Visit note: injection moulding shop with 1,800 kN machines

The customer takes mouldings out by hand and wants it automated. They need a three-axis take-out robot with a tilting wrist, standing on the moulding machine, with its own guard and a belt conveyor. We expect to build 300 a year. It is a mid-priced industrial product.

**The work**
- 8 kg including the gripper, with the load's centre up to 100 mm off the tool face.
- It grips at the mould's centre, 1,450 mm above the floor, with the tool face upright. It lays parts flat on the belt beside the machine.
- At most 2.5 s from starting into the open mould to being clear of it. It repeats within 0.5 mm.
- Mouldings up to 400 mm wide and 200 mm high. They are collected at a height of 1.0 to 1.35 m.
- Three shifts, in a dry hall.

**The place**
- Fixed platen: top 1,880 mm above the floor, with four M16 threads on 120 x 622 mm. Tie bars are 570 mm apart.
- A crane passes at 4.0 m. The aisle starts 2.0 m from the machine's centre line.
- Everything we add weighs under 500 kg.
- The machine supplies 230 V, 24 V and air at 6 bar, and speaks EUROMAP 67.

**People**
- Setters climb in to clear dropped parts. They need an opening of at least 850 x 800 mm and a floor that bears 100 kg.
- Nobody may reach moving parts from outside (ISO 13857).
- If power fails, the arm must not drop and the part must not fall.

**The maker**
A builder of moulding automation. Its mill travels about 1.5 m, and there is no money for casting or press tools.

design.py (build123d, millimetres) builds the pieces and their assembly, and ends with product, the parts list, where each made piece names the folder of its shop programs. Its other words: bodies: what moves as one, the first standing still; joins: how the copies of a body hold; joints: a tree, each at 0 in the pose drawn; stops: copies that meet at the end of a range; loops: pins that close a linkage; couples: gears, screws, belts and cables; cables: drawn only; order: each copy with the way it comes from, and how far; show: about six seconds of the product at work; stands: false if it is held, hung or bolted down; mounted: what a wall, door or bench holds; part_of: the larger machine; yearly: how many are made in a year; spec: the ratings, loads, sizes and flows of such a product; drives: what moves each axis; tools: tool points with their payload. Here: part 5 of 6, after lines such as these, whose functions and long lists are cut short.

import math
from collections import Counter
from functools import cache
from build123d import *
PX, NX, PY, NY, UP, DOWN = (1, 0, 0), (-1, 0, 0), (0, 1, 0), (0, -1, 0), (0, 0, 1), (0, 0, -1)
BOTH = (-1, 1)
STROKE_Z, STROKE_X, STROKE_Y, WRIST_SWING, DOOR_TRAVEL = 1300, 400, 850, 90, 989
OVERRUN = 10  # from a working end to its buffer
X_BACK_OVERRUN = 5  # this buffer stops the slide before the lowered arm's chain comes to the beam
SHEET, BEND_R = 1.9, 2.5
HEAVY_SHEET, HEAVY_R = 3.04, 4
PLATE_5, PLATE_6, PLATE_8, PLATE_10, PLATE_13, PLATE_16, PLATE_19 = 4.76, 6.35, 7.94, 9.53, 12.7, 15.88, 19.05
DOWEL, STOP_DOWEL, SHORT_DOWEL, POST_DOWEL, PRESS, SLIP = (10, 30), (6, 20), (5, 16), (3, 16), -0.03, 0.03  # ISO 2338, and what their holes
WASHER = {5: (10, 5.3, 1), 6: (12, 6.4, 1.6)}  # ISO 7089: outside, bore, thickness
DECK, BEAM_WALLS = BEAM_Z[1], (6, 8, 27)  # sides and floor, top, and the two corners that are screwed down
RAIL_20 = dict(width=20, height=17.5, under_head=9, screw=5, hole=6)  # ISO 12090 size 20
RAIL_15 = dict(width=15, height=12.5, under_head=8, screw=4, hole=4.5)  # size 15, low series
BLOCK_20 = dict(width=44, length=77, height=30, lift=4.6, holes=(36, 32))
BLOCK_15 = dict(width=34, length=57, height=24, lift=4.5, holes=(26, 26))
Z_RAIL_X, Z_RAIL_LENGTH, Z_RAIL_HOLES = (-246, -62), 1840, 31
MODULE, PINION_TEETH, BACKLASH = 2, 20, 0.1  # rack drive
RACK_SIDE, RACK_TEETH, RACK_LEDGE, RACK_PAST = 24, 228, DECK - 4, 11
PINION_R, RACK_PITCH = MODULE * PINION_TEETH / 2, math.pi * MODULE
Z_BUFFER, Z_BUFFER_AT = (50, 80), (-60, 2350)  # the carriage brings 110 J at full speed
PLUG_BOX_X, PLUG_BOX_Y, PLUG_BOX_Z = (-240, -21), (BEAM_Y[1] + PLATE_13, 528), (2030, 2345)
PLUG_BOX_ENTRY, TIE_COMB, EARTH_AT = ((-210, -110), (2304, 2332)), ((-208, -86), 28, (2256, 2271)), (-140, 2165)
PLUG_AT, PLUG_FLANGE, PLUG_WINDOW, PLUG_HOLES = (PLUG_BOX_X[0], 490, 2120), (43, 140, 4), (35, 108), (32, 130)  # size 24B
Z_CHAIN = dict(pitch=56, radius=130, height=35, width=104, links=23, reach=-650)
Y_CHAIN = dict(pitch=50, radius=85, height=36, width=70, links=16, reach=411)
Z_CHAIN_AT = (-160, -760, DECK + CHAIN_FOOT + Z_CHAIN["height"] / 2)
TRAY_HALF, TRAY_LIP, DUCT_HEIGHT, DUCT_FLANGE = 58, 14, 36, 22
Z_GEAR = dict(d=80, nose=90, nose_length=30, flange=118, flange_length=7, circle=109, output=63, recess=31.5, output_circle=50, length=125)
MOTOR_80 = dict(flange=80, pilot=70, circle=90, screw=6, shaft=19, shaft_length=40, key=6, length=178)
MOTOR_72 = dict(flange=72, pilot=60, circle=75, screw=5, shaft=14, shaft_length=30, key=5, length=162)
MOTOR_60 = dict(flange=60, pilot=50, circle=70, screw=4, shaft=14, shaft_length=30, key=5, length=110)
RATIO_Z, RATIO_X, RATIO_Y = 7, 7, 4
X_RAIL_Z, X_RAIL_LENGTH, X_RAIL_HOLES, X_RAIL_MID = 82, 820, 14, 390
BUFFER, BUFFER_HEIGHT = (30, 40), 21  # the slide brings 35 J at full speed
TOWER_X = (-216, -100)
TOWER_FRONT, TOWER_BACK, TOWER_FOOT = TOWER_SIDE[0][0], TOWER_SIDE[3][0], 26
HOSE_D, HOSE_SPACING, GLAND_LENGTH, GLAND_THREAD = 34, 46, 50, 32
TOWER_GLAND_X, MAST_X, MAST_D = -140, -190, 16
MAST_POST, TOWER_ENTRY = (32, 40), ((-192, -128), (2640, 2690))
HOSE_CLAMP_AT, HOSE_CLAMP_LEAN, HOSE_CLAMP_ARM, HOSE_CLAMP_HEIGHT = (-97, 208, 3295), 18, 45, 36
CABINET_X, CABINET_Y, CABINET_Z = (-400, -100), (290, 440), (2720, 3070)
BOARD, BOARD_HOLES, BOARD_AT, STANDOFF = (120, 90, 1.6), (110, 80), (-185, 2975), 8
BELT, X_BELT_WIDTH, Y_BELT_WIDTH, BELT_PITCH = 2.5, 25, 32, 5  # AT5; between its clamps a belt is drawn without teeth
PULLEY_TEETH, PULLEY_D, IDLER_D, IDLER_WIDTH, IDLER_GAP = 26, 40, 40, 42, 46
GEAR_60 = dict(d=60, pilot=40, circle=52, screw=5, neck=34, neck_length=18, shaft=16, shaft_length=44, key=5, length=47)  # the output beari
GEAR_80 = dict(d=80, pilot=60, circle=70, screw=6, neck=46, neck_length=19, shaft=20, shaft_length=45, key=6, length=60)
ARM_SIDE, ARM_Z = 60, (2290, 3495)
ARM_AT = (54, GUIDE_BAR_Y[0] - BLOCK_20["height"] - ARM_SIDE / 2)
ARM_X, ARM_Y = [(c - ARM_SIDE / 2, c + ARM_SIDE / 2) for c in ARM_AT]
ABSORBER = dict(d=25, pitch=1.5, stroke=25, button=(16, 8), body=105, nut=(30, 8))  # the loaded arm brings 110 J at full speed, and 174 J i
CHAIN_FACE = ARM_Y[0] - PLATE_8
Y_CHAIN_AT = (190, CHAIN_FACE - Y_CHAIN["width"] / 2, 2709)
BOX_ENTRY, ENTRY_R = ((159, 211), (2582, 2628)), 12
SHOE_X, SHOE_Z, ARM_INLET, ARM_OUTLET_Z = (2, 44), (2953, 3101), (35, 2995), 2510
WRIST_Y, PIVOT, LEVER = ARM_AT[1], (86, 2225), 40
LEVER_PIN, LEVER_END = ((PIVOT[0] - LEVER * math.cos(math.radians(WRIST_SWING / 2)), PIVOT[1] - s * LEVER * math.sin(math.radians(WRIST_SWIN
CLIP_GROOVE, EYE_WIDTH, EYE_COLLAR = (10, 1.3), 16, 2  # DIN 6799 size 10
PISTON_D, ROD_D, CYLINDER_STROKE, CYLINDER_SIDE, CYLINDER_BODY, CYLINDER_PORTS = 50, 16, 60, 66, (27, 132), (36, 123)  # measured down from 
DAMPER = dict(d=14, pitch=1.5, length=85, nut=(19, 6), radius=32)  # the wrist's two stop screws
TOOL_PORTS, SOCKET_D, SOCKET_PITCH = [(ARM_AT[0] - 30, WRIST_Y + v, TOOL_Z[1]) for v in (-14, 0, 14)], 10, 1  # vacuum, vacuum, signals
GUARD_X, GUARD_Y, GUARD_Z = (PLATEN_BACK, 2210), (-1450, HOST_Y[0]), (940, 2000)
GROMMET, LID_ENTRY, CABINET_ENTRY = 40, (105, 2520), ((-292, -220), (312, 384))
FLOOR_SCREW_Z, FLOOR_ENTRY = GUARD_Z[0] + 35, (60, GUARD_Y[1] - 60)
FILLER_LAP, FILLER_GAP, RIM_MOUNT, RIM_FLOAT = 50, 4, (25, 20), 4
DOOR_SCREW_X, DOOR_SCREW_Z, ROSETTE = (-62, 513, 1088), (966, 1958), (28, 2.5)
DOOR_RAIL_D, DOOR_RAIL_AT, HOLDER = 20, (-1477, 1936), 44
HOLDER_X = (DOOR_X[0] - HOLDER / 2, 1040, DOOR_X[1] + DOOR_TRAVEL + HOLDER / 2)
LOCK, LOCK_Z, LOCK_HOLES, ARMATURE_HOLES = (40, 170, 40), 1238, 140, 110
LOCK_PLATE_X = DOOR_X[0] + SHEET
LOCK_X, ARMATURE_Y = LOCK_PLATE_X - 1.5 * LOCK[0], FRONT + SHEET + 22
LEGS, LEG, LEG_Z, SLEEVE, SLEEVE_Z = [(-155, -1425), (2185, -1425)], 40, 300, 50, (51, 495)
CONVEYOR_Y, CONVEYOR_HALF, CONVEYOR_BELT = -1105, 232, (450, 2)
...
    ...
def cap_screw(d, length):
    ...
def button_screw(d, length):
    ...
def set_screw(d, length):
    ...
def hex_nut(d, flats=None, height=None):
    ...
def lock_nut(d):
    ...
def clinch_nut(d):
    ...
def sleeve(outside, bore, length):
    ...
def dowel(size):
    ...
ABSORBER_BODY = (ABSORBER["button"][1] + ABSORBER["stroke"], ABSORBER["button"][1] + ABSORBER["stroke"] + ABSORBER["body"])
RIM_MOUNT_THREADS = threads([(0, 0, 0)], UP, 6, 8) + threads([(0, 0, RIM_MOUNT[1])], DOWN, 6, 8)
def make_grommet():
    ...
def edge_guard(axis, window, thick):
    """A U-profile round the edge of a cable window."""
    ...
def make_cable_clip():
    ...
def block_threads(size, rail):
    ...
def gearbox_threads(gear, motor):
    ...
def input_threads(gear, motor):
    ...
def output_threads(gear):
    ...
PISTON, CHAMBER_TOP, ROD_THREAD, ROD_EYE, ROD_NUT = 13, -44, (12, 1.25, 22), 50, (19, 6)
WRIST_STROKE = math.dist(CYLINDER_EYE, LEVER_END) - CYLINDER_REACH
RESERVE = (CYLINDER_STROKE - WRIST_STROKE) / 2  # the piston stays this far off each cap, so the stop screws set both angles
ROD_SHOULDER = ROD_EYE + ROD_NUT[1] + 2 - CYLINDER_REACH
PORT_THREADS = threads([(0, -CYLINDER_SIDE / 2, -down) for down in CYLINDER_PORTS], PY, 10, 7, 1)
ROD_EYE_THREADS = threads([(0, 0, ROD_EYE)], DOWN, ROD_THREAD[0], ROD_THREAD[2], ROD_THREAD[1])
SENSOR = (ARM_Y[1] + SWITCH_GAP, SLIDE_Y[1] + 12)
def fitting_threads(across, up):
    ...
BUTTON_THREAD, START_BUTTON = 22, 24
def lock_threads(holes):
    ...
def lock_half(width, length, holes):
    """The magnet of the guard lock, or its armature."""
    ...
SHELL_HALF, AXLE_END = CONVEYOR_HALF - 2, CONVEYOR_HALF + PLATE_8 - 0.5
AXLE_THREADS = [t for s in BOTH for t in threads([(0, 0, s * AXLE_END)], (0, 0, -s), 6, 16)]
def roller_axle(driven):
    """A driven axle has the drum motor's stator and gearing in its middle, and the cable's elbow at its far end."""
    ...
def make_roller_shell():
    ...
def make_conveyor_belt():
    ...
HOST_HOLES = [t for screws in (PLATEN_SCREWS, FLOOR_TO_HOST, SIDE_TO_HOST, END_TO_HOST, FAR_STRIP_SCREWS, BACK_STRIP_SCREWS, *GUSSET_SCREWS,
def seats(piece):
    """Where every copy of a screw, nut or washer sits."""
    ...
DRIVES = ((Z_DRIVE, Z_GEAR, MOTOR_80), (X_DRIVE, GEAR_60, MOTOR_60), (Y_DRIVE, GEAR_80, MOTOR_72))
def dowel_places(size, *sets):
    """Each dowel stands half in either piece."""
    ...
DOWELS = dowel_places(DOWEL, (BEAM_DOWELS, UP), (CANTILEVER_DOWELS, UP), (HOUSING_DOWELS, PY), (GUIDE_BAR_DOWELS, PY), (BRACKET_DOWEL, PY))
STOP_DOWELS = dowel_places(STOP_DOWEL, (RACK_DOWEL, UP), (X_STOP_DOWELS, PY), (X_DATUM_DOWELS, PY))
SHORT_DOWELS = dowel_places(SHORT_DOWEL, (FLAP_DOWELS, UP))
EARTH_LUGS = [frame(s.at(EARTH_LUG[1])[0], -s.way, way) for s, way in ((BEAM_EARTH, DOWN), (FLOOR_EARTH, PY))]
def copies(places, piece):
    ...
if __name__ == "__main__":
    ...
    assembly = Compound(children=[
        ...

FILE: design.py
        Pos(DOOR) * make_lock_plate(),  # Lock plate-1
        frame((LOCK_PLATE_X, ARMATURE_Y, LOCK_Z), NX, NY) * lock_half(LOCK[0] - 4, ARMATURE_HOLES + 30, ARMATURE_HOLES),  # Lock armature-1
        Pos(DOOR) * make_door_channel(),  # Door channel-1
        *copies(SLIDERS, make_door_slider()),  # Door slider
        *copies([p * frame((-HOLDER / 2, 0, 0), PX) for p in SLIDERS], sleeve(DOOR_RAIL_D + 3.06, DOOR_RAIL_D + 0.05, 30)),  # Slider bush
        *copies(ROSETTES, make_rosette()),  # Rosette

        *copies([Pos(CONVEYOR), Pos(CONVEYOR) * Rot(180, 0, 0)], make_side_rail()),  # Side rail
        Pos(CONVEYOR) * make_slider_bed(),  # Slider bed-1
        *copies(CHEEKS[:2], make_tail_cheek()),  # Tail cheek
        *copies(CHEEKS[2:], make_drum_cheek()),  # Drum cheek
        *copies(JACKS, make_jack_block()),  # Jack block
        *copies([p * frame((ROLLER_X[0] + CHEEK_LENGTH + JACK_SCREW - JACK_X, 0, JACK_AXIS), PX) for p in JACKS], set_screw(6, JACK_SCREW)),  # Set screw M6x40
        *copies(CABLE_CLIPS, make_cable_clip()),  # Cable clip
        *copies([Pos(CONVEYOR) * Pos(x - STANDS_X[0], 0, 0) for x in STANDS_X], make_conveyor_stand()),  # Conveyor stand
        Pos(CONVEYOR) * make_conveyor_pan(),  # Conveyor pan-1
        ROLLERS[0] * roller_axle(False),  # Tail axle-1
        ROLLERS[0] * Pos(0, 0, -SHELL_HALF) * make_roller_shell(),  # Tail roller-1
        ROLLERS[1] * roller_axle(True),  # Drum motor-1
        ROLLERS[1] * Pos(0, 0, -SHELL_HALF) * make_roller_shell(),  # Drum shell-1
        Pos(sum(ROLLER_X) / 2, CONVEYOR_Y, ROLLER_Z) * make_conveyor_belt(),  # Conveyor belt-1

        *copies([frame((TOWER_X[0], *LID_ENTRY), PX), Pos(*FLOOR_ENTRY, GUARD_Z[0])], make_grommet()),  # Grommet
        Pos(0, 0, CABINET_Z[0]) * edge_guard("z", CABINET_ENTRY, PLATE_5),  # Cabinet edge guard-1
        Pos(0, TOWER_BACK - SHEET, 0) * edge_guard("y", TOWER_ENTRY, SHEET),  # Tower edge guard-1
        Pos(0, CHAIN_FACE, 0) * edge_guard("y", BOX_ENTRY, HEAVY_SHEET),  # Box edge guard-1
        Pos(0, PLUG_BOX_Y[0], 0) * edge_guard("y", PLUG_BOX_ENTRY, SHEET),  # Plug edge guard-1
        *copies(DOWELS, dowel(DOWEL)),  # Dowel
        *copies(STOP_DOWELS, dowel(STOP_DOWEL)),  # Stop dowel
        *copies(SHORT_DOWELS, dowel(SHORT_DOWEL)),  # Short dowel
        *copies(dowel_places(POST_DOWEL, (POST_DOWELS, UP)), dowel(POST_DOWEL)),  # Post dowel
        *copies(seats("Button screw M4x8"), button_screw(4, 8)),  # Button screw M4x8
        *copies(seats("Button screw M4x10"), button_screw(4, 10)),  # Button screw M4x10
        *copies(seats("Button screw M4x12"), button_screw(4, 12)),  # Button screw M4x12
        *copies(seats("Button screw M5x8"), button_screw(5, 8)),  # Button screw M5x8
        *copies(seats("Button screw M5x12"), button_screw(5, 12)),  # Button screw M5x12
        *copies(seats("Button screw M5x16"), button_screw(5, 16)),  # Button screw M5x16
        *copies(seats("Button screw M5x20"), button_screw(5, 20)),  # Button screw M5x20
        *copies(seats("Button screw M6x10"), button_screw(6, 10)),  # Button screw M6x10
        *copies(seats("Button screw M6x12"), button_screw(6, 12)),  # Button screw M6x12
        *copies(seats("Button screw M6x16"), button_screw(6, 16)),  # Button screw M6x16
        *copies(seats("Button screw M6x18"), button_screw(6, 18)),  # Button screw M6x18
        *copies(seats("Button screw M6x20"), button_screw(6, 20)),  # Button screw M6x20
        *copies(seats("Button screw M6x25"), button_screw(6, 25)),  # Button screw M6x25
        *copies(seats("Button screw M8x60"), button_screw(8, 60)),  # Button screw M8x60
        *copies(seats("Cap screw M3x6"), cap_screw(3, 6)),  # Cap screw M3x6
        *copies(seats("Cap screw M4x10"), cap_screw(4, 10)),  # Cap screw M4x10
        *copies(seats("Cap screw M4x12"), cap_screw(4, 12)),  # Cap screw M4x12

        *copies(seats("Cap screw M4x16"), cap_screw(4, 16)),  # Cap screw M4x16
        *copies(seats("Cap screw M4x20"), cap_screw(4, 20)),  # Cap screw M4x20
        *copies(seats("Cap screw M5x16"), cap_screw(5, 16)),  # Cap screw M5x16
        *copies(seats("Cap screw M5x20"), cap_screw(5, 20)),  # Cap screw M5x20
        *copies(seats("Cap screw M5x25"), cap_screw(5, 25)),  # Cap screw M5x25
        *copies(seats("Cap screw M5x30"), cap_screw(5, 30)),  # Cap screw M5x30
        *copies(seats("Cap screw M5x35"), cap_screw(5, 35)),  # Cap screw M5x35
        *copies(seats("Cap screw M5x45"), cap_screw(5, 45)),  # Cap screw M5x45
        *copies(seats("Cap screw M6x16"), cap_screw(6, 16)),  # Cap screw M6x16
        *copies(seats("Cap screw M6x20"), cap_screw(6, 20)),  # Cap screw M6x20
        *copies(seats("Cap screw M6x25"), cap_screw(6, 25)),  # Cap screw M6x25
        *copies(seats("Cap screw M6x30"), cap_screw(6, 30)),  # Cap screw M6x30
        *copies(seats("Cap screw M6x40"), cap_screw(6, 40)),  # Cap screw M6x40
        *copies(seats("Cap screw M8x30"), cap_screw(8, 30)),  # Cap screw M8x30
        *copies(seats("Cap screw M8x70"), cap_screw(8, 70)),  # Cap screw M8x70
        *copies(seats("Cap screw M8x80"), cap_screw(8, 80)),  # Cap screw M8x80
        *copies(seats("Cap screw M12x40"), cap_screw(12, 40)),  # Cap screw M12x40
        *copies(seats("Clinch nut M4"), clinch_nut(4)),  # Clinch nut M4
        *copies(seats("Clinch nut M5"), clinch_nut(5)),  # Clinch nut M5
        *copies(seats("Clinch nut M6"), clinch_nut(6)),  # Clinch nut M6
        *copies(seats("Host button screw M8x16"), button_screw(8, 16)),  # Host button screw M8x16
        *copies(seats("Host cap screw M16x40"), cap_screw(16, 40)),  # Host cap screw M16x40
        *copies(seats("Lock nut M5"), lock_nut(5)),  # Lock nut M5
        *copies(seats("Lock nut M6"), lock_nut(6)),  # Lock nut M6
        *copies(seats("Nut M8"), hex_nut(8)),  # Nut M8
        *copies(seats("Washer M5"), sleeve(*WASHER[5])),  # Washer M5
        *copies(seats("Washer M6"), sleeve(*WASHER[6])),  # Washer M6
    ])


# ================================================================ pieces
GREY, DARK, GREEN, BLACK = "#d9dddf paint", "#4a5153 paint", "#27bf98 paint", "#1d1e20 paint"
ANODISED, ZINC, PLASTIC = "aluminium", "zinc steel", "#232426 plastic"
STEEL, SHEET_STEEL, ALLOY, SECTION, ALLOY_SHEET = "mild steel S235", "steel DC01", "aluminium 6061-T6", "aluminium 6063-T6", "aluminium 5052-H32"


def made(material, finish, names, **more):
    return {name: {"folder": name.lower().replace(" ", "_"), "material": material, "finish": finish, **more} for name in names.split(", ")}


def listed(tapped):
    return [{**t, "from": list(t["from"]), "to": list(t["to"])} for t in tapped]


def bought(what, material, finish, grams=None, tapped=()):
    piece = {"bought": what, "material": material, "finish": finish}
    if grams:
        piece["grams"] = grams
    if tapped:
        piece["threads"] = listed(tapped)
    return piece


def host(finish, names, kg=None):
    """The moulding machine that the robot works on, drawn from outside and without a mould"""
    return {name: {**bought("injection moulding machine, 1800 kN", "steel", finish, kg and 1000 * kg), "prop": True} for name in names.split(", ")}


def stud(d, start, end, pitch=None):
    return threads([(0, 0, start)], (0, 0, math.copysign(1, end - start)), d, abs(end - start), pitch, True)


def servo_drive(axis, gear, motor, watts, ratio, grams):
    output = "flange on taper roller bearings for 270 N m of tilt" if "nose" in gear else f"shaft {gear['shaft']} on taper roller bearings for 2800 N radial"
    reducer = f"planetary gearbox size {gear['d']}, {ratio}:1, low backlash, output {output}"
    servo = f"AC servo motor 230 V {watts} W, 3000 rpm rated, 6000 peak, {motor['flange']} flange, keyed shaft, absolute encoder" + ", holding brake 24 V 3.2 N m" * (axis == "Y")
    return {f"{axis} gearbox": bought(reducer, "steel", ANODISED if axis == "Y" else BLACK, grams[0], gearbox_threads(gear, motor)),
            f"{axis} gear input": bought(reducer, "steel", "steel", None, input_threads(gear, motor)),
            f"{axis} gear output": bought(reducer, "steel", "steel", None, output_threads(gear)),
            f"{axis} motor": bought(servo, "aluminium", BLACK, grams[1]), f"{axis} rotor": bought(servo, "steel", "steel")}


def chain_pieces(axis, chain):
    what = f"energy chain {chain['height']} x {chain['width']}, pitch {chain['pitch']}, R{chain['radius']}, with end brackets and tie combs"
    return {f"{axis} chain {end}": bought(what, "PA6", PLASTIC) for end in ("foot", "link", "head")}


def fastener(kind, size):
    """Host screws go into the moulding machine's threads."""
    piece = {"bought": f"{STANDARD[kind]} {size}" + " with nylon patch to DIN 267-28" * (f"{kind} {size}" in PATCHED)}
    if kind.lower().endswith("button screw"):
        piece["finish"] = ZINC
    return {**piece, "hosted": True} if kind.startswith("Host") else piece


STANDARD = {"Cap screw": "ISO4762", "Button screw": "ISO7380", "Nut": "ISO4032", "Lock nut": "ISO7040", "Washer": "ISO7089", "Clinch nut": "CLINCH", "Set screw": "ISO4026",
            "Host cap screw": "ISO4762", "Host button screw": "ISO7380"}
PATCHED = {s.piece for s in Screws.sets if s.grip < s.d} | {SLIDER_SCREWS.piece}
FASTENERS = [*Screws.count, "Nut M12", "Nut M16", "Set screw M6x6", "Set screw M6x12", "Set screw M6x16", "Set screw M6x40"]
MAST_THREADS = threads([(0, 0, 0)], (MAST_PATH[1] - MAST_PATH[0]).normalized(), MAST_D, MAST_THREAD, male=True)
MAST_SEAT = threads([spot(MAST_FOOT, 0, 0, -SHEET) - CARRIAGE], heading(MAST_FOOT, DOWN), MAST_D, 24)
CYLINDER_NAME = f"compact pneumatic cylinder {PISTON_D} x {CYLINDER_STROKE}, double acting, 6 bar, with swivel flange and two reed switches"
START_NAME = "control station with a green button, 24 V"
DRUM_NAME, TAIL_NAME = "drum motor 80 x 460, 230 V 60 W, 0.25 m/s, with thermal cut-out", "conveyor roller 80 x 460 on ball bearings"
X_BELT_NAME, Y_BELT_NAME = (f"toothed belt AT5 x {width}, open length, high-flex steel cords" for width in (X_BELT_WIDTH, Y_BELT_WIDTH))

PIECES = {
    **host(GREY, "Machine bed", 2600), **host(GREEN, "Injection cover", 900), **host(GREEN, "Machine pad"), **host(DARK, "Injection unit", 180), **host(DARK, "Lubricator", 12),
    **host(DARK, "Clamp frame", 1950), **host(DARK, "Operator gate", 50), **host(GREEN, "Clamp housing", 1500), **host(BLACK, "Machine foot, Gate holder, Lamp base, Lamp cap"),
    **host("#e8e8e8 paint", "Platen face"), **host("steel", "Tie bar, Gate rail"), **host("clear", "Gate window"), **host("#f2f2ee plastic", "Oil tank"),
    **host("#148a2c plastic", "Green lamp"), **host("#f0b400 plastic", "Yellow lamp"), **host("#d8201c plastic", "Red lamp"),

    **made(STEEL, GREY, "Pedestal foot, Pedestal head, Pedestal web, Pedestal wall, Pedestal strut"),
    **made(SECTION, GREY, "Beam, Carriage, Cantilever, Arm"), **made(SECTION, ANODISED, "Side rail"), **made(SECTION, BLACK, "Leg"),
    **made(ALLOY, GREY, "Cantilever cap, Slide plate, Drive housing, Y motor plate, Z drive plate, Arm cap"),
    **made(ALLOY, ANODISED, "X stop, Belt anchor, Clamp plate, Guide bar, X motor plate, Idler bracket, Idler bridge, Idler roller, Box spacer, Cabinet post, Shoe plate, "
                            "Wrist post, Wrist flap, Cylinder bracket, Tool plate, Door slider, Jack block"),
    **made(ALLOY, BLACK, "Z drive foot, Hose clamp, Rail holder, Rail support, Door handle"),
    **made("steel C45", "blackened steel", "Pinion shaft"), **made("steel C45", "steel", "Idler axle, Idler collar, Idler spacer"),
    **made("stainless steel 303", "stainless steel", "Wrist pin, Eye pin, Rosette"), **made(STEEL, GREEN, "Floor rib, Leg plate"),
    **made("phosphor bronze", "bronze", "Wrist bush"), **made("acetal (POM)", PLASTIC, "Door shoe"),
    **made("steel C45", DARK, "Mast", threads=listed(MAST_THREADS)), **made(ALLOY, ANODISED, "Mast post", threads=listed(MAST_SEAT)),
    **made(ALLOY, DARK, "Drum cheek"), **made(ALLOY, GREY, "Tail cheek"), **made(STEEL, DARK, "Leg sleeve"), **made(STEEL, GREY, "Cabinet stand"), **made("structural steel S355", GREY, "End plate, Rim bracket"),
    **made(STEEL, DARK, "Sleeve plate", threads=listed(threads([(0, 0, SLEEVE_Z[0])], DOWN, 12, PLATE_13))),
    **made(ALLOY_SHEET, DARK, "Tower, Tower lid, Chain hood, Box frame, Box cover"),
    **made(ALLOY_SHEET, GREY, "Cabinet, Cabinet floor, Cabinet door, Chain shoe, Chain tray, Cable duct, Conveyor pan"),
    **made(SHEET_STEEL, GREY, "Plug box, End cover, Side filler, Far filler, Header, Rim, Conveyor stand"),
    **made(SHEET_STEEL, DARK, "Side wall, Door frame, Grip cup, Lock plate, Door channel, Back strip"), **made(ALLOY_SHEET, BLACK, "Clamp strip"),
    **made(SHEET_STEEL, GREEN, "Guard floor, Tunnel, End wall, Front angle, Rear angle, Near strip, Far strip, Near gusset, Far gusset, Corner post"), **made(ALLOY_SHEET, GREEN, "Left wall, Outlet hood"),
    **made(SHEET_STEEL, ZINC, "Corner clip, Joint clip"), **made(ALLOY_SHEET, ANODISED, "Slider bed"),
    **made("PC", "clear", "Front panel, Short panel, Near panel, Far panel, Back panel, Left panel, Door pane"),
    **made("FR4", "green", "IO board"),

    **servo_drive("Z", Z_GEAR, MOTOR_80, 750, RATIO_Z, (2400, 2200)), **servo_drive("X", GEAR_60, MOTOR_60, 400, RATIO_X, (750, 1050)),
    **servo_drive("Y", GEAR_80, MOTOR_72, 750, RATIO_Y, (1600, 2200)), **chain_pieces("Z", Z_CHAIN), **chain_pieces("Y", Y_CHAIN),
    "Z rail": bought(f"profile rail size 20 x {Z_RAIL_LENGTH}", "steel", "steel"), "X rail": bought(f"profile rail size 15 x {X_RAIL_LENGTH}", "steel", "steel"),
    "Y rail": bought(f"profile rail size 20 x {ARM_Z[1] - ARM_Z[0]}", "steel", "steel"),
    "Large block": bought("ball runner block size 20, sealed", "steel", "steel", 300, block_threads(BLOCK_20, RAIL_20)),
    "Small block": bought("ball runner block size 15, low, sealed", "steel", "steel", 150, block_threads(BLOCK_15, RAIL_15)),
    "Rack": bought(f"rack module {MODULE}, {RACK_SIDE} x {RACK_SIDE} x {RACK_TEETH * RACK_PITCH:.0f}, C45, teeth hardened, straightened and ground, with screw and pin holes", "steel", "steel"),
    "Rack oiler": bought("rack oiler with felt pad and oil reservoir", "PA6", PLASTIC),
    "Door rail": bought(f"ground and hard-chromed shaft {DOOR_RAIL_D} f7, cut to length, ends chamfered", "steel", "chrome"),
    "Z buffer": bought("cellular polyurethane end buffer {} x {}, 250 J, M8 stud".format(*Z_BUFFER), "TPU", "black rubber", 110, stud(8, 0, -12)),
    "Buffer": bought("polyurethane end buffer {} x {}, 60 J, M8 stud".format(*BUFFER), "TPU", "black rubber", None, stud(8, 0, -12)),
    "Shock absorber": bought("hydraulic shock absorber M25x1.5, stroke 25, 210 J", "steel", "blackened steel", 300, stud(ABSORBER["d"], *ABSORBER_BODY, ABSORBER["pitch"])),
    "Absorber nut": bought("lock nut M25x1.5", "steel", "blackened steel", None, threads([(0, 0, 0)], UP, ABSORBER["d"], ABSORBER["nut"][1], ABSORBER["pitch"])),
    "Wrist damper": bought("stop screw M14x1.5 with hydraulic shock absorber, stroke 12, 20 J", "steel", "nickel", 70, stud(DAMPER["d"], 14, DAMPER["length"], DAMPER["pitch"])),
    "Damper nut": bought("lock nut M14x1.5", "steel", ZINC, None, threads([(0, 0, 0)], UP, DAMPER["d"], DAMPER["nut"][1], DAMPER["pitch"])),
    "Rim mount": bought("rubber-metal mount {} x {}, M6 threads in both ends".format(*RIM_MOUNT), "rubber", "black rubber", 30, RIM_MOUNT_THREADS),
    "Tie comb": bought("strain relief comb for cable ties", "PA6", PLASTIC),
    **{name: bought(X_BELT_NAME, "TPU", "black rubber") for name in ("X belt", "X belt loop")},
    **{name: bought(Y_BELT_NAME, "TPU", "black rubber") for name in ("Y belt", "Y belt loop")},
    "X pulley": bought("toothed pulley AT5, 26 teeth, for 25 mm, bore 16 with keyway", "steel", "blackened steel"),
    "Y pulley": bought("toothed pulley AT5, 26 teeth, for 32 mm, bore 20 with keyway", "steel", "blackened steel"),
    "Inner ring": {"bought": "BEARING 6001"}, "Outer ring": {"bought": "BEARING 6001"},
    "Wrist cylinder": bought(CYLINDER_NAME, "aluminium", DARK, 650, PORT_THREADS),
    "Piston rod": bought(CYLINDER_NAME, "steel", "chrome", 220, stud(ROD_THREAD[0], ROD_SHOULDER, ROD_SHOULDER - ROD_THREAD[2], ROD_THREAD[1])),
    "Rod eye": bought("rod eye M12x1.25 with a lined 12 mm bore", "steel", ZINC, None, ROD_EYE_THREADS),
    "Rod nut": bought("lock nut M12x1.25", "steel", ZINC, None, threads([(0, 0, 0)], UP, ROD_THREAD[0], ROD_NUT[1], ROD_THREAD[1])),
    "Throttle elbow": bought("throttle elbow M10x1 for 6 mm tube, with pilot check valve, 4 mm branch and pilot ports, and hand release", "brass", "nickel", 30, stud(10, 0, -6, 1)),
    "Arm switch": bought("inductive safety switch M12x1, 4 mm, 24 V, two monitored outputs", "brass", "nickel", 45, stud(12, SENSOR[1] - SENSOR[0], 0, 1)),
    "Vacuum fitting": bought("push-in fitting M5 for 6 mm tube, with sealing ring", "brass", "nickel", 6, stud(5, 0, -5)),
    "Tool socket": bought("M8 sensor socket, four poles, keyed, M10x1 thread, with lead, 24 V", "brass", "nickel", 8, stud(SOCKET_D, 0, -11, SOCKET_PITCH)),
    "Switch nut": {"bought": "ISO4035 M12x1"},
    "Hose gland": bought("conduit gland M32x1.5 for 34 mm hose", "PA6", PLASTIC, None, stud(GLAND_THREAD, 0, -12, 1.5)),
    "Gland nut": bought("lock nut M32x1.5", "PA6", PLASTIC, None, threads([(0, 0, 0)], UP, GLAND_THREAD, 6, 1.5)),
    "Valve terminal": bought("valve terminal, one 5/3 valve with two solenoids, vented in its middle, and two blank places, 24 V 2 W a coil", "aluminium", ANODISED, 650, fitting_threads(45, 0)),
    "Terminal strip": bought("terminal strip, 12 triple ways, 24 V 10 A", "PA6", "grey plastic", 220, fitting_threads(45, 0)),
    "Vacuum ejector": bought("vacuum ejector with suction valve open without current, blow-off valve shut without current, non-return valve and vacuum switch, 24 V 2 W a coil", "PA6", PLASTIC, 160, fitting_threads(0, 30)),
    "Dump valve": bought("safety exhaust valve, two 3/2 channels, monitored, with soft start, 24 V 2 x 1.5 W", "aluminium", ANODISED, 550, fitting_threads(0, 30)),
    "Air distributor": bought("push-in air distributor, one 10 mm and three 6 mm ports", "PA6", PLASTIC, 40, fitting_threads(20, 0)),
    "Robot plug": bought("modular heavy-duty supply connector size 24B, keyed, 230 V 16 A, 24 V DC 4 A, signals and air", "aluminium", "grey paint", 800),
    "Earth lug": bought("ring cable lug M6 for 2.5 mm2", "copper", "tin"), "Cable clip": bought("self-adhesive cable clip for 7 mm", "PA6", PLASTIC),
    "White button": bought("illuminated push button 22 mm, white, 24 V", "PA6", "white plastic", None, stud(BUTTON_THREAD, 0, -14, 1)),
    "Blue button": bought("illuminated push button 22 mm, blue, 24 V", "PA6", "#1868d8 plastic", None, stud(BUTTON_THREAD, 0, -14, 1)),
    "Stop button": bought("emergency stop button 22 mm, two break contacts, 24 V", "PA6", "#d8201c plastic", None, stud(BUTTON_THREAD, 0, -14, 1)),
    "Button nut": bought("ring nut M22x1", "PA6", PLASTIC, None, threads([(0, 0, 0)], UP, BUTTON_THREAD, 6, 1)),
    "Door interlock": bought("guard lock 500 N, held by a permanent magnet and released by current, with coded interlock switch, two channels, 24 V 6 W", "aluminium", BLACK, 600, lock_threads(LOCK_HOLES)),
    "Lock armature": bought("coded armature for the guard lock, on a rubber mount", "aluminium", BLACK, 350, lock_threads(ARMATURE_HOLES)),
    "Junction box": bought("junction box IP65 with terminals, 230 V", "PC", "#dfe2e3 plastic", None, fitting_threads(0, 22)),
    "Start box": bought(START_NAME, "PC", "#dfe2e3 plastic", None, fitting_threads(0, 22)), "Start button": bought(START_NAME, "PC", "#148a2c plastic"),
    "Grommet": bought(f"cable grommet for a {GROMMET} mm hole", "rubber", "black rubber"),
    **{f"{sheet} edge guard": bought(f"edge protection profile for {t} mm sheet, cut to length", "rubber", "black rubber") for sheet, t in (("Cabinet", 5), ("Tower", 2), ("Box", 3), ("Plug", 2))},
    "Levelling foot": bought("levelling foot 42, M12 x 60", "steel", "blackened steel", None, stud(12, 80, 20)),
    "Slider bush": bought("plain bearing bush 20 x 23 x 30, steel-backed PTFE", "steel", "tin"),
    "Drum motor": bought(DRUM_NAME, "steel", "steel", 4200, AXLE_THREADS[:1]), "Drum shell": bought(DRUM_NAME, "steel", "steel"),
    "Tail axle": bought(TAIL_NAME, "steel", "steel", None, AXLE_THREADS), "Tail roller": bought(TAIL_NAME, "aluminium", ANODISED),
    "Conveyor belt": bought("endless conveyor belt 450 x 2, PVC on fabric", "rubber", "#1c6a24 plastic"),
    **{name: {"bought": "ISO2338 {}x{}".format(*size)} for name, size in (("Dowel", DOWEL), ("Stop dowel", STOP_DOWEL), ("Short dowel", SHORT_DOWEL), ("Post dowel", POST_DOWEL))},

    "Retaining clip": {"bought": f"DIN6799 {CLIP_GROOVE[0]}"}, "Standoff": {"bought": f"STANDOFF M3x{STANDOFF}"},
    **{name: fastener(*name.rsplit(" ", 1)) for name in FASTENERS},
}


# ================================================================ order of assembly
JOINS = []


def named(names):
    """'Beam, Rail 1 2' is Beam-1, Rail-1 and Rail-2."""
    found = []
    for entry in names.split(", "):
        piece = " ".join(word for word in entry.split() if not word.isdigit())
        found += [f"{piece}-{k}" for k in entry[len(piece):].split() or [1]]
    return found


def put(names, way=None, travel=60):
    what = {"put": named(names) if isinstance(names, str) else names}
    return [{**what, "from": [round(c, 5) for c in Vector(way).normalized()], "travel": travel} if way else what]


def fix(*sets, past=2):
    steps = []
    for s in sets:
        steps += put(s.copies, -s.way, s.length + past)
        if s.washers:
            steps += put(s.washers, s.way, s.length - s.grip + 2)
        if s.nut and not s.nut.startswith("Clinch"):
            steps += put(s.nuts, s.way, s.length - s.grip + 2)
    return steps


def join(kind, first, others):
    JOINS.extend([copy, named(first)[0], kind] for copy in (named(others) if isinstance(others, str) else others))
    return []


def aside(name, way, travel, *steps):
    """Builds a group on the bench, then puts it in; without a travel, way is a list of moves."""
    last = put(["@" + name], way, travel) if travel else [{"put": ["@" + name], "path": [list(move) for move in way]}]
    return [{"group": name, "steps": sum(steps, [])}, *last]


def press_nuts(sheet, *sets):
    return [step for s in sets for step in put(s.nuts, s.way, 5) + join("press", sheet, s.nuts)]  # clinched: the sheet flows into each nut's undercut


def pressed(piece, names, way):
    return put(names, way, 25) + join("press", piece, names)


def clinched(sheet, *sets):
    return put(sheet) + press_nuts(sheet, *sets)


def rosettes(screws):
    first = 1 + [tuple(p.position) for p in ROSETTES].index(tuple(frame(screws.at(ROSETTE[1])[0]).position))
    return put([f"Rosette-{first + k}" for k in range(len(screws.seats))], -screws.way, 10) + fix(screws)


def idler(k, way, travel):
    axis, one, two = heading(IDLERS[k - 1], UP), 2 * k - 1, 2 * k
    return aside(f"idler {k}", way, travel, put(f"Idler roller {k}"), put(f"Inner ring {one}, Outer ring {one}", -axis, 20), put(f"Idler spacer {k}", axis, 45), put(f"Inner ring {two}, Outer ring {two}", axis, 20),
                 put(f"Idler axle {k}", -axis, 50), put(f"Idler collar {k}", axis, 10),
                 join("press", f"Idler roller {k}", f"Outer ring {one} {two}"))


def gearbox(axis):
    return f"{axis} gearbox, {axis} gear input, {axis} gear output"


def motor(axis, place, screws):
    k = "ZXY".index(axis)
    # The motor's key drives the gearbox's input hub; the set screw takes up the play of the fit.
    return put(f"{axis} motor, {axis} rotor", heading(place, UP), 60) + fix(screws, past=DRIVES[k][2]["length"]) + put(f"Set screw M6x6 {k + 1}", heading(place, NX), 45)


def belt_end(k):
    past_post = [{"put": named("Clamp plate 1"), "path": [[0, -45, 0], [0, 0, 200]]}]
    return (put(f"Clamp plate {k}", NY, 70) if k > 1 else past_post) + fix(CLAMP_SCREWS[k - 1]) + join("clamp", "X belt" if k < 3 else "Y belt", f"Clamp plate {k}")


def x_stop(k):
    return aside(f"X stop {k}", NY, 60, put(f"X stop {k}"), pressed(f"X stop {k}", f"Stop dowel {k + 1}", PY), put(f"Buffer {k}", heading(X_BUFFERS[k - 1], UP), 15)) + fix(X_STOP_SCREWS[k - 1])


def glands(a, b):
    axis = heading(GLANDS[a - 1], UP)
    return put(f"Hose gland {a} {b}", axis, 20) + put(f"Gland nut {a} {b}", -axis, 15)


def chain_links(axis, chain):
    return [{"put": [f"{axis} chain link-{k + 1}"], "in_place": "opened"} for k in range(chain["links"])]  # the chain comes whole and snaps onto its brackets


HOST = named("Machine bed, Machine foot 1 2 3 4 5 6, Machine pad 1 2 3 4 5 6, Injection cover, Injection unit, Clamp frame, Operator gate, Gate window, Platen face, Tie bar 1 2 3 4, "
             "Clamp housing, Lubricator, Oil tank, Gate holder, Gate rail, Lamp base, Green lamp, Yellow lamp, Red lamp, Lamp cap")
UPRIGHTS = "Pedestal web, Pedestal wall 1 2, Pedestal strut 1 2"
MAST_UP = heading(MAST_FOOT, UP)

BEAM_STEPS = [
    *put(HOST),
    *aside("pedestal", UP, 200, put("Pedestal foot"), put("Pedestal web", UP), put("Pedestal wall 1 2, Pedestal strut 1 2", UP, 260), put("Pedestal head", UP),
           join("weld", "Pedestal foot", UPRIGHTS), join("weld", "Pedestal head", UPRIGHTS), join("weld", "Pedestal web", "Pedestal wall 1 2")),
    *fix(PLATEN_SCREWS),
    *aside("beam", UP, 200, put("Beam"), pressed("Beam", "Dowel 1 2", DOWN), pressed("Beam", "Stop dowel 1", UP), put("Z rail 1 2", UP), fix(Z_RAIL_SCREWS), put("Rack", UP), fix(RACK_SCREWS),
           put("Chain tray, Cable duct, Z chain foot", UP), fix(TRAY_SCREWS, DUCT_SCREWS, Z_FIXED_SCREWS, BEAM_BLANKS)),
    *fix(BEAM_SCREWS)]

# Every rail lies against a milled shoulder. One row of blocks is screwed against its datum on the bench; the other is run on loose, and tightened once it has found its place.
CARRIAGE_STEPS = [
    *put("Large block 1", PY, 700), *put("Large block 2", PY, 700),
    *aside("carriage", PY, 700, put("Carriage"), put("Large block 3 4", DOWN), fix(Z_DATUM_SCREWS), pressed("Carriage", "Dowel 3 4", UP),
           put("Mast post", UP), fix(MAST_POST_SCREWS), put("Cantilever", UP), fix(CANTILEVER_SCREWS), put("X rail 1 2", NY), fix(X_RAIL_SCREWS)),
    *fix(Z_FREE_SCREWS), *put("Cantilever cap 1", NX), *fix(CANTILEVER_CAP_SCREWS[0]), *put("Belt anchor 1", NY), *fix(DRAW_SCREWS[0]), *x_stop(1),
    *put("Z drive foot", UP),
    *aside("Z drive", NX, 150, put("Z drive plate"), put(gearbox("Z"), UP), fix(Z_GEAR_SCREWS), put("Pinion shaft", DOWN, 20),
           [{"put": [copy], "path": [[0, 0, -25], [2 * u, 2 * v, 0]]} for copy, (u, v) in zip(PINION_SCREWS.copies, ring(Z_GEAR["output_circle"]))]),
    *fix(Z_DRIVE_SCREWS), *motor("Z", Z_MOTOR, Z_MOTOR_SCREWS), *put("Rack oiler", NX), *fix(OILER_SCREWS)]

SLIDE_STEPS = [
    *put("Small block 2", PX, 850), *put("Small block 4", PX, 850),
    *aside("slide", PX, 850, put("Slide plate"), pressed("Slide plate", "Stop dowel 4 5", PY), put("Small block 1 3", PY), fix(X_DATUM_SCREWS),
           aside("X idlers", PY, 60, put("Idler bracket"), pressed("Idler bracket", "Dowel 9", NY), idler(1, DOWN, 20), idler(2, DOWN, 20), put("Idler bridge", DOWN), fix(X_IDLER_SCREWS)),
           fix(BRACKET_SCREWS, BRIDGE_SCREWS),
           aside("housing", NY, 60, put("Drive housing"), pressed("Drive housing", "Dowel 5 6", PY), put("Shock absorber 1", DOWN, 45), put("Absorber nut 1", DOWN, 110),
                 put("Shock absorber 2", UP, 45), put("Absorber nut 2", UP, 110)), fix(HOUSING_SCREWS),
           aside("arm switch", PY, 90, put("Arm switch"), put("Switch nut 2", PY, 20)), put("Switch nut 1", NY, 60)),
    *fix(X_FREE_SCREWS),
    *aside("guide bar", NY, 60, put("Guide bar"), pressed("Guide bar", "Dowel 7 8", PY), put("Large block 5 6", NY), fix(Y_BLOCK_SCREWS)), *fix(GUIDE_BAR_SCREWS),
    *aside("X drive", UP, 100, put("X motor plate"), put(gearbox("X"), UP), fix(X_GEAR_SCREWS), put("X pulley", DOWN, 30), fix(X_PULLEY_SCREW)), *fix(X_PLATE_SCREWS), *motor("X", X_MOTOR, X_MOTOR_SCREWS),
    *idler(3, NY, 60), *idler(4, NY, 60),
    *aside("Y drive", NY, 100, put("Y motor plate"), put(gearbox("Y"), NY), fix(Y_GEAR_SCREWS), put("Y pulley", PY, 40), fix(Y_PULLEY_SCREW)), *fix(Y_PLATE_SCREWS, Y_IDLER_SCREWS), *motor("Y", Y_MOTOR, Y_MOTOR_SCREWS)]

CANTILEVER_STEPS = [
    *put("Cantilever cap 2", PX), *fix(CANTILEVER_CAP_SCREWS[1]), *put("Belt anchor 2", NY), *fix(DRAW_SCREWS[1]),
    {"put": named("X belt, X belt loop"), "in_place": "threaded"}, *belt_end(1), *belt_end(2), *x_stop(2),
    *put("Cabinet stand", UP), *fix(STAND_SCREWS),
    *aside("cabinet", UP, 100, put("Cabinet"), put("Cabinet floor", DOWN, 20), join("weld", "Cabinet", "Cabinet floor"), press_nuts("Cabinet floor", CABINET_SCREWS),
           put("Cabinet edge guard", DOWN, 10), put("Standoff 1 2 3 4", PY, 12), join("press", "Cabinet", "Standoff 1 2 3 4"), put("IO board", NY, 160), fix(BOARD_SCREWS),
           put("Valve terminal, Terminal strip, Vacuum ejector 1 2, Dump valve, Air distributor, Cabinet post 1 2 3 4", NY, 160), fix(FITTING_SCREWS, POST_SCREWS)),
    *fix(CABINET_SCREWS), *put("Cabinet door", NY, 20), *rosettes(CABINET_LOCK_SCREWS), *fix(CABINET_DOOR_SCREWS),
    *aside("tower", UP, 450, clinched("Tower", HOOD_SCREWS[1]), glands(1, 2), put("Tower edge guard", PY, 10),
           aside("tower lid", NX, 40, clinched("Tower lid", LID_SCREWS, HOOD_SCREWS[0]), put("Grommet 1", NX, 10)), fix(LID_SCREWS)),
    *fix(TOWER_SCREWS, LID_FOOT_SCREWS),
    *aside("mast", MAST_UP, 30, put("Mast"), put("Nut M16", -MAST_UP, 45)), *put("Hose clamp", heading(HOSE_CLAMP, UP), 40), *put("Set screw M6x12", NY, 15),
    *aside("chain hood", NY, 70, clinched("Chain hood", Z_MOVING_SCREWS), put("Z chain head", DOWN), fix(Z_MOVING_SCREWS)), *fix(*HOOD_SCREWS)]

ARM_STEPS = [
    *aside("arm", UP, 400, put("Arm"), put("Y rail", PY), fix(Y_RAIL_SCREWS, ARM_BLANKS),
           aside("cylinder bracket", NY, 60, put("Cylinder bracket"), pressed("Cylinder bracket", "Eye pin 1", NY)), fix(CYLINDER_SCREWS),
           put("Arm cap", UP), fix(ARM_CAP_SCREWS), put("Belt anchor 4", PX), fix(DRAW_SCREWS[3]), put("Shoe plate", NY), fix(SHOE_PLATE_SCREWS),
           put("Y chain head", NY), fix(Y_MOVING_SCREWS), put("Chain shoe", NY, 90), fix(SHOE_SCREWS)),
    *aside("wrist post", DOWN, 80, put("Wrist post"), pressed("Wrist post", "Wrist bush 1", NY), pressed("Wrist post", "Wrist bush 2", PY), pressed("Wrist post", "Post dowel 1 2", UP),
           put("Belt anchor 3", UP), fix(DRAW_SCREWS[2]), put("Wrist damper 1 2", DOWN, 60), put("Damper nut 1 2", DOWN, 75)),
    *fix(WRIST_SCREWS), {"put": named("Y belt, Y belt loop"), "in_place": "threaded"}, *belt_end(3), *belt_end(4)]

WRIST_STEPS = [
    *aside("flap", DOWN, 80, put("Wrist flap"), pressed("Wrist flap", "Eye pin 2", NY), pressed("Wrist flap", "Short dowel 1 2", DOWN),
           put("Tool plate", DOWN), fix(TOOL_SCREWS), put("Vacuum fitting 1 2, Tool socket", UP, 15)),
    *put("Wrist pin", NY, 120), *put("Retaining clip 1 2", NX, 20),
    *aside("wrist cylinder", NY, 40, put("Wrist cylinder, Piston rod"), put("Rod nut", heading(CYLINDER, DOWN), 25), put("Rod eye", heading(CYLINDER, DOWN), 20), put("Throttle elbow 1 2", NY, 25)),
    *put("Retaining clip 4", NX, 20)]
EYE_STEPS = put("Retaining clip 3", NX, 20)

BOX_STEPS = [
    *put("Box spacer 1 2 3 4", UP, 40),
    *aside("box frame", UP, 30, clinched("Box frame", BOX_COVER_SCREWS, Y_FIXED_SCREWS), put("Box edge guard", NY, 10), put("Y chain foot", NY), fix(Y_FIXED_SCREWS)), *fix(BOX_SCREWS),
    *aside("box cover", PX, 160, put("Box cover"), glands(3, 4)), *fix(BOX_COVER_SCREWS)]

BEAM_END_STEPS = [
    *aside("near end", NY, 120, put("End plate 1"), put("Z buffer 1", PY, 15)),
    *aside("far end", PY, 120, put("End plate 2"), put("Z buffer 2", NY, 15),
           aside("plug box", PY, 20, clinched("Plug box", PLUG_SCREWS, *PLUG_BOX_SCREWS), put("Plug edge guard", PY, 10), put("Robot plug", NX, 20), fix(PLUG_SCREWS)),
           put("Tie comb, Earth lug 1", PY, 80), fix(COMB_SCREWS, BEAM_EARTH)),
    *fix(*END_PLATE_SCREWS),
    *chain_links("Z", Z_CHAIN), *chain_links("Y", Y_CHAIN)]

STIFFENERS = "Floor rib 1 2 3 4 5 6 7, Leg plate 1 2"
GUARD_STEPS = [
    *aside("guard floor", NY, 100, put("Guard floor"), put(STIFFENERS, UP, 70), join("weld", "Guard floor", STIFFENERS),
           press_nuts("Guard floor", SIDE_SCREWS, FRONT_SCREWS, END_SCREWS_LOW, FLOOR_EARTH), put("Grommet 2", UP, 10), put("Earth lug 2", UP, 10), fix(FLOOR_EARTH),
           aside("near leg", DOWN, 60, put("Leg sleeve 1"), put("Sleeve plate 1", DOWN), put("Leg 1", UP, 220), join("weld", "Leg sleeve 1", "Sleeve plate 1")),
           aside("far leg", DOWN, 60, put("Leg sleeve 2"), put("Sleeve plate 2", DOWN), put("Leg 2", UP, 220), join("weld", "Leg sleeve 2", "Sleeve plate 2")),
           fix(LEG_SCREWS, *SLEEVE_SCREWS), put("Nut M12 1 2", DOWN, 15), put("Levelling foot 1 2", DOWN, 70)),
    *fix(FLOOR_TO_HOST),
    *(step for k, nuts in ((1, STAND_FLOOR_SCREWS.nuts[:2]), (2, STAND_FLOOR_SCREWS.nuts[2:]))
      for step in aside(f"stand {k}", UP, 100, put(f"Conveyor stand {k}"), put(nuts, UP, 5), join("press", f"Conveyor stand {k}", nuts))),
    *fix(STAND_FLOOR_SCREWS), *aside("pan", UP, 100, clinched("Conveyor pan", *PAN_SCREWS)), *fix(*PAN_SCREWS),
    *aside("side wall", NX, 130, clinched("Side wall", FILLER_SCREWS), put(HEADER_SCREWS.nuts[:1], DOWN, 5), join("press", "Side wall", HEADER_SCREWS.nuts[:1]),
           put("White button, Blue button, Stop button", NY, 45), put("Button nut 1 2 3", PY, 45), put("Door interlock", PY), fix(INTERLOCK_SCREWS)),
    *fix(SIDE_SCREWS, SIDE_TO_HOST),
    *aside("end wall", UP, 1100, clinched("End wall", ROOF_SCREWS, OUTLET_SCREWS, HOOD_EAR_SCREWS), put("Junction box", PX), put("Start box, Start button", PX), fix(BOX_WALL_SCREWS),
           aside("front angle", NX, 60, clinched("Front angle", TUNNEL_SCREWS, ANGLE_SCREWS[0])), aside("rear angle", NX, 60, clinched("Rear angle", ANGLE_SCREWS[1])), fix(*ANGLE_SCREWS)),
    *fix(END_SCREWS_LOW, END_TO_HOST)]

CONVEYOR_STEPS = [
    *aside("conveyor", [(0, 0, 85), (2300, 0, 0)], None, put("Slider bed"), put("Side rail 1", NY), put("Side rail 2", PY), fix(*BED_SCREWS), put("Tail axle, Tail roller", NX), put("Drum motor, Drum shell", PX),
           [{"put": named("Conveyor belt"), "in_place": "threaded"}],  # the endless belt is slid on from the side
           put("Tail cheek 1, Drum cheek 1", NY, 20), put("Tail cheek 2, Drum cheek 2", PY, 25), fix(*CHEEK_SCREWS), *(rosettes(s) for s in AXLE_SCREWS),
           put("Jack block 1", NY, 20), put("Jack block 2, Cable clip 1 2", PY, 20), join("glue", "Side rail 2", "Cable clip 1 2"), fix(*JACK_SCREWS), put("Set screw M6x40 1 2", PX, 24)),
    *fix(*RAIL_STAND_SCREWS)]

FENCE_STEPS = [
    *aside("tunnel", NY, 800, clinched("Tunnel", NEAR_STRIP_SCREWS), put(HEADER_SCREWS.nuts[1:], DOWN, 5), join("press", "Tunnel", HEADER_SCREWS.nuts[1:]),
           put("Door shoe", NY), fix(DOOR_SHOE_SCREWS)),
    *fix(FRONT_SCREWS, TUNNEL_SCREWS, ROOF_SCREWS), *put("Outlet hood", PX), *fix(OUTLET_SCREWS, HOOD_EAR_SCREWS),
    *aside("rim", NY, 100, clinched("Rim", RIM_SCREWS), put("Header", NY, 70), fix(RIM_SCREWS)), *fix(HEADER_SCREWS),
    *aside("rim bracket", UP, 150, put("Rim bracket"), put("Rim mount 1 2", DOWN), fix(RIM_BRACKET_SCREWS)), *fix(COVER_SCREWS), *rosettes(RIM_MOUNT_SCREWS),
    *put("Side filler, Far filler", NX, 150), *fix(FILLER_SCREWS, *FILLERS_TO_HOST),
    *put("Near strip, Far strip, Near gusset, Far gusset", UP, 100), *put("Back strip", PY), *fix(NEAR_STRIP_SCREWS, FAR_STRIP_SCREWS, BACK_STRIP_SCREWS, *GUSSET_SCREWS),
    *aside("left wall", NX, 100, clinched("Left wall", CORNER_POST_SCREWS), put("Left panel", PX), aside("clamp strip", PX, 60, clinched("Clamp strip", LEFT_PANEL_SCREWS)),
           fix(LEFT_PANEL_SCREWS), put("Corner post", NX, 100), fix(CORNER_POST_SCREWS)),
    *fix(LEFT_WALL_SCREWS),
    *put("Front panel, Short panel, Near panel, Far panel, Back panel", UP, 300),
    *fix(FRONT_PANEL_SCREWS, LEFT_RIM_SCREWS, RIGHT_RIM_SCREWS, NEAR_PANEL_SCREWS, FAR_PANEL_SCREWS, BACK_PANEL_SCREWS, GUSSET_PANEL_SCREW),
    *put("Corner clip 1 2, Joint clip", UP, 70), *fix(*CLIP_SCREWS, JOINT_CLIP_SCREWS), *put("End cover", PX, 230), *fix(*PLUG_BOX_SCREWS)]

LEAF_STEPS = [
    *put("Door frame"), *put("Door pane", PY),
    *aside("grip", PY, 60, clinched("Grip cup", CUP_SCREWS), put("Door handle", NY), fix(*HANDLE_SCREWS)), *aside("channel", PY, 60, clinched("Door channel", CHANNEL_SCREWS)),
    *(step for k in (1, 2) for step in aside(f"slider {k}", PY, 60, put(f"Door slider {k}"), put(f"Slider bush {k}", NX, 35), join("press", f"Door slider {k}", f"Slider bush {k}"))),
    *(step for s in (PANE_SCREWS, CHANNEL_SCREWS, CUP_SCREWS) for step in rosettes(s))]
SLIDER_STEPS = rosettes(SLIDER_SCREWS)

# Sliders and holders are threaded on the rail first, so that it lines them up before they are screwed to the door and the guard.
DOOR_STEPS = [
    *aside("door", [(0, 0, -15), (0, -110, 0)], None, LEAF_STEPS, put("Rail support", PY), put("Door rail", NX, 2320), SLIDER_STEPS, put("Rail holder 1", NX, 50), put("Rail holder 2", PX, 50)),
    *({"put": screws.copies, "path": [[0, 80, 0], [900 - x, 0, 0], [0, 0, 1500]]} for screws, x in zip(HOLDER_SCREWS, HOLDER_X)), *put("Set screw M6x16 1 2", DOWN, 20)]

LOCK_STEPS = [*aside("armature", [(150, 0, 0), (0, 150, 0), (0, 0, 1500)], None, clinched("Lock plate", LOCK_PLATE_SCREWS), put("Lock armature", NX), fix(ARMATURE_SCREWS)), *fix(LOCK_PLATE_SCREWS)]

ORDER = [*BEAM_STEPS, *CARRIAGE_STEPS, *SLIDE_STEPS, *CANTILEVER_STEPS, *ARM_STEPS, *WRIST_STEPS, *EYE_STEPS, *BOX_STEPS, *BEAM_END_STEPS,
         *GUARD_STEPS, *CONVEYOR_STEPS, *FENCE_STEPS, *DOOR_STEPS, *LOCK_STEPS]


# ================================================================ bodies and joints
def put_by(steps):
    return [copy for step in steps for copy in (put_by(step["steps"]) if "steps" in step else step["put"]) if copy[0] != "@"]


def hinge(name, on, at, axis, moves=None, **more):
    return {"name": name, "type": "hinge", "on": on, "moves": moves or name, "at": list(at), "axis": list(axis), **more}


def slide(name, on, moves, at, axis, span, **more):
    return {"name": name, "type": "slide", "on": on, "moves": moves, "at": list(at), "axis": list(axis), "range": list(span), **more}


def chain_hinges(axis, chain, places, first):
    return [hinge(f"{axis} link {k + 1}", f"{axis} link {k}" if k else first, p.position, heading(p, NY), limp=True, range=[round(-bend - 3, 2), round(LINK_BEND - bend, 2)])
            for k, (p, bend) in enumerate(zip(places, chain_bends(chain, 0)))]


SMALL_BODIES = {
    "pinion": named("Pinion shaft, Z gear output") + PINION_SCREWS.copies,
    "X pulley": named("X pulley, X gear output") + X_PULLEY_SCREW.copies, "Y pulley": named("Y pulley, Y gear output") + Y_PULLEY_SCREW.copies,
    **{f"{axis} rotor": named(f"{axis} rotor, {axis} gear input, Set screw M6x6 {k + 1}") for k, axis in enumerate("ZXY")},
    **{f"idler {k}": named(f"Idler roller {k}, Outer ring {2 * k - 1} {2 * k}") for k in (1, 2, 3, 4)},
    "cylinder": named("Wrist cylinder, Throttle elbow 1 2"), "piston": named("Piston rod, Rod nut, Rod eye"), "drum": named("Drum shell"), "tail roller": named("Tail roller"),
    **{f"{axis} link {k + 1}": [f"{axis} chain link-{k + 1}"] for axis, chain in (("Z", Z_CHAIN), ("Y", Y_CHAIN)) for k in range(chain["links"])}}
LOOPS = named("X belt loop, Y belt loop")
TAKEN = {copy for body in SMALL_BODIES.values() for copy in body} | set(LOOPS)
LINKS = {name: [copy for copy in put_by(steps) if copy not in TAKEN] for name, steps in (
    ("carriage", CARRIAGE_STEPS + CANTILEVER_STEPS), ("slide", SLIDE_STEPS + BOX_STEPS), ("arm", ARM_STEPS + EYE_STEPS), ("wrist", WRIST_STEPS), ("door", LEAF_STEPS + SLIDER_STEPS + LOCK_STEPS))}
LINKS["slide"] += LOOPS
LINK_BEND = 40  # where the crossbars of two free chain links meet

JOINTS = [
    slide("Z", "frame", "carriage", CARRIAGE, NY, (-OVERRUN, STROKE_Z + OVERRUN)),
    slide("X", "carriage", "slide", SLIDE, PX, (-X_BACK_OVERRUN, STROKE_X + OVERRUN)),
    slide("Y", "slide", "arm", ARM, DOWN, (-OVERRUN, STROKE_Y + OVERRUN)),
    hinge("C", "arm", WRIST, NY, "wrist", range=[0, WRIST_SWING]),
    hinge("cylinder", "arm", CYLINDER.position, NY, range=[-5, 2]),
    slide("piston", "cylinder", "piston", CYLINDER.position, heading(CYLINDER, DOWN), (round(-RESERVE, 2), round(WRIST_STROKE + RESERVE, 2))),
    hinge("pinion", "carriage", Z_DRIVE.position, UP), hinge("Z rotor", "carriage", Z_MOTOR.position, UP),
    hinge("X pulley", "slide", X_DRIVE.position, UP), hinge("X rotor", "slide", X_MOTOR.position, UP),
    hinge("Y pulley", "slide", Y_DRIVE.position, PY), hinge("Y rotor", "slide", Y_MOTOR.position, PY),
    *(hinge(f"idler {k + 1}", "slide", spot(p, 0, 0, IDLER_GAP / 2), heading(p, UP)) for k, p in enumerate(IDLERS)),
    slide("door", "frame", "door", SLIDERS[0].position, PX, (0, DOOR_TRAVEL), holds_by="hand"),  # shut, the guard lock's magnet holds it
    hinge("tail roller", "frame", ROLLERS[0].position, PY), hinge("drum", "frame", ROLLERS[1].position, PY),
    *chain_hinges("Z", Z_CHAIN, Z_LINKS, "frame"), *chain_hinges("Y", Y_CHAIN, Y_LINKS, "slide")]


def pair(names):
    return {"between": named(names)}


STOPS = [{"joint": joint, "at": at, **pair(names)} for joint, at, names in (
    ("Z", -OVERRUN, "Carriage, Z buffer 2"), ("Z", STROKE_Z + OVERRUN, "Carriage, Z buffer 1"), ("X", -X_BACK_OVERRUN, "Idler bracket, Buffer 1"), ("X", STROKE_X + OVERRUN, "Idler bracket, Buffer 2"),
    ("Y", -OVERRUN, "Wrist post, Shock absorber 1"), ("Y", STROKE_Y + OVERRUN, "Arm cap, Shock absorber 2"), ("C", 0, "Wrist flap, Wrist damper 1"), ("C", WRIST_SWING, "Wrist flap, Wrist damper 2"),
    ("door", 0, "Door frame, Rail holder 1"), ("door", DOOR_TRAVEL, "Door frame, Rail holder 2"))]

# X and Y are omega drives: one open belt, clamped at both ends, runs over two idlers and half round the pulley, which drives it by its teeth, 130 mm a turn.
COUPLES = [
    {"follows": "pinion", "drive": "Z", "ratio": math.degrees(1 / PINION_R), **pair("Pinion shaft, Rack")},
    *({"follows": f"idler {k}", "drive": "X", "ratio": math.degrees(2 / IDLER_D), "friction": True, **pair(f"Idler roller {k}, X belt")} for k in (1, 2)),
    *({"follows": f"idler {k}", "drive": "Y", "ratio": -math.degrees(2 / IDLER_D), "friction": True, **pair(f"Idler roller {k}, Y belt")} for k in (3, 4)),
    {"follows": "X pulley", "drive": "idler 1", "belt": "X belt loop-1", "crossed": True, **pair("X pulley, Idler roller 1")},
    {"follows": "Y pulley", "drive": "idler 3", "belt": "Y belt loop-1", "crossed": True, **pair("Y pulley, Idler roller 3")},
    *({"follows": f"{axis} rotor", "drive": output, "ratio": ratio, "unit": True, **pair(f"{axis} gear input, {axis} gear output")}
      for axis, output, ratio in (("Z", "pinion", RATIO_Z), ("X", "X pulley", RATIO_X), ("Y", "Y pulley", RATIO_Y))),
    {"follows": "tail roller", "drive": "drum", "belt": "Conveyor belt-1", **pair("Tail roller, Drum shell")}]


def servo_axis(axis, torque, ratio, radius, speed, **more):
    """Newtons from the motor's rated torque, at 92 % efficiency."""
    force = round(torque * ratio * 0.92 / radius * 1000)
    return {"joint": axis, "by": named(f"{axis} motor, {axis} rotor"), "rated": force, "peak": 3 * force, "speed": speed, **more}


def wrist_axis():
    """N m at 6 bar, less 10 % for the seals: the least, pulling at an end, and the most, pushing at mid swing.
    Pushed against its stop with the tool face upright it holds 33 N m; 8 kg, 100 mm off the plate and lifted at 15 m/s2, ask 30."""
    push, pull = (0.9 * 0.6 * math.pi / 4 * (PISTON_D ** 2 - rod ** 2) for rod in (0, ROD_D))
    return {"joint": "C", "by": named("Wrist cylinder, Piston rod"), "rated": int(pull * (PIVOT[0] - LEVER_PIN[0]) / 1000), "peak": int(push * LEVER / 1000), "speed": 180}


def cycle():
    """Takes a moulding out of the open mould and lays it on the belt."""
    path = [(0, 0, 0, 0, 0, 0), (116, 300, 0, 90, 0, 0.6), (116, 300, 750, 90, 0, 0.7), (116, 400, 750, 90, 0, 0.3), (116, 300, 750, 90, 0, 0.3), (116, 300, 0, 90, 0, 0.6),
            (1220, 400, 0, 0, 0, 1.1), (1220, 400, STROKE_Y, 0, 0, 0.7), (1220, 400, 0, 0, 220, 0.7), (0, 0, 0, 0, 720, 1.3)]
    frames = []
    for (*start, _), (*end, seconds) in zip(path, path[1:]):
        count = max(4, math.ceil(max(abs(end[k] - start[k]) for k in (0, 2)) / 45))
        for k in range(1, count + 1):
            z, x, y, c, drum = (round(a + (b - a) * k / count, 1) for a, b in zip(start, end))
            move = {"Z": z, "X": x, "Y": y, "C": c, "drum": drum}
            for axis, chain, moved in (("Z", Z_CHAIN, z), ("Y", Y_CHAIN, -y)):
                bends = list(zip(chain_bends(chain, moved), chain_bends(chain, 0)))
                move.update({f"{axis} link {n + 1}": round(now - drawn, 3) for n, (now, drawn) in enumerate(bends) if 0 < n < len(bends) - 1})
            frames.append({"move": move, "seconds": round(seconds / count * (1.5 - math.sin(math.pi * (k - 0.5) / count) * math.pi / 4), 3), "steady": True})
    return frames


# ================================================================ cables and air
def on(body, *points):
    """Points (place, direction) of a cable on one body."""
    return [[body, [round(c, 2) for c in at], [round(c, 4) for c in Vector(way).normalized()]] for at, way in points]


def cable(d, finish, *runs):
    return {"d": d, "finish": finish, "through": sum(runs, [])}


def reverse(run):
    return [[body, at, [-c for c in way]] for body, at, way in run[::-1]]


def through_chain(axis, chain, places, lane):
    return [point for k, p in enumerate(places) for point in on(f"{axis} link {k + 1}", (spot(p, chain["pitch"] / 2, lane, 0), heading(p, PX)))]


TRUNK, TRUNK_GAP = (10, 7, 10, 7, 10, 7, 9, 10, 7), 1  # power and encoder of Z, X and Y; control, air, safety


def trunk(k):
    """From the plug up the plug box, along the duct and through the traverse chain into the tower."""
    lane = (sum(TRUNK[:k]) - sum(TRUNK[k + 1:]) + TRUNK_GAP * (2 * k + 1 - len(TRUNK))) / 2
    x, y, duct = Z_CHAIN_AT[0] + lane, PLUG_AT[1] + 5, DECK + DUCT_HEIGHT / 2
    return (on("frame", ((PLUG_AT[0] + 12, PLUG_AT[1] + 7 * BOTH[k % 2], PLUG_AT[2] + 36 - 10 * k), PX), ((x, y, 2205), UP), ((x, y, duct - 50), UP), ((x, y - 50, duct), NY), ((x, Z_CHAIN_AT[1] + 130, duct), NY))
            + through_chain("Z", Z_CHAIN, Z_LINKS, lane) + on("carriage", ((x, TOWER_FRONT + 2, Z_CHAIN_TIP.position.Z), PY)))


def hose(k, u=0, v=0, inner=True):
    """The way from gland k of the tower to its fellow on the slide, or that of a line inside the hose."""
    start, end, side = GLANDS[k], GLANDS[k + 2], BOTH[k] * HOSE_SPACING / 2
    y, seat = HOSE_CLAMP_AT[1] + side + v, -10 if inner else GLAND_LENGTH - 28
    return (on("carriage", (spot(start, u, v, seat), heading(start, UP)), (spot(start, u, v, GLAND_LENGTH + 10), heading(start, UP)),
               (spot(HOSE_CLAMP, u, side + v, 0), heading(HOSE_CLAMP, UP)), ((85, y + 16, 3440 - u), PX))
            + on("slide", ((273 - u, y, 3200), (-0.06, 0, -1)), (spot(end, -u, v, GLAND_LENGTH + 10), heading(end, DOWN)), (spot(end, -u, v, seat), heading(end, DOWN))))


def to_cabinet(k):
    """One of ten lines, in rows of four, out of the back of the tower, round the stand and up into the cabinet."""
    u, v = 12 * (k % 4 - 1.5), 13 * (k // 4 - 1)
    return on("carriage", ((-160 + u, TOWER_BACK, 2665 + v), PY), ((-215, 263 + u, 2660 + v), NX), ((-255 + u, 345 - v, CABINET_Z[0] + 2), UP))


def from_cabinet(k, at, *by):
    """From a unit's face to the second hose, and through it."""
    return reverse(to_cabinet(k + 2 if k else 0) + on("carriage", *by, (at, PY))) + hose(1, *IN_HOSE[k])


def down_arm(k):
    """From the slide box through the upright chain and down inside the arm."""
    lane, x, turn = row(0, 9, 6)[k], Y_CHAIN_AT[0] + 14 - 8 * k, k * math.tau / 3
    inlet, (u, v) = (ARM_INLET[0] + 3.6 * math.cos(turn), ARM_Y[0], ARM_INLET[1] - 9 * BOTH[k // 3] + 3.6 * math.sin(turn)), IN_HOSE[k]
    return (on("slide", ((x + 4, 160, 2704), (0, -1, -0.4)), ((x, 114, 2655), (0, -0.3, -1)), ((x, CHAIN_FACE, 2616), NY), ((Y_CHAIN_AT[0], Y_CHAIN_AT[1] + lane, 2680), UP))
            + through_chain("Y", Y_CHAIN, Y_LINKS, lane)
            + on("arm", ((22, Y_CHAIN_AT[1] + lane, 3060), DOWN), (inlet, PY), ((ARM_AT[0] + u, WRIST_Y + v, 2930), DOWN), ((ARM_AT[0] + u, WRIST_Y + v, ARM_OUTLET_Z + 50), DOWN)))
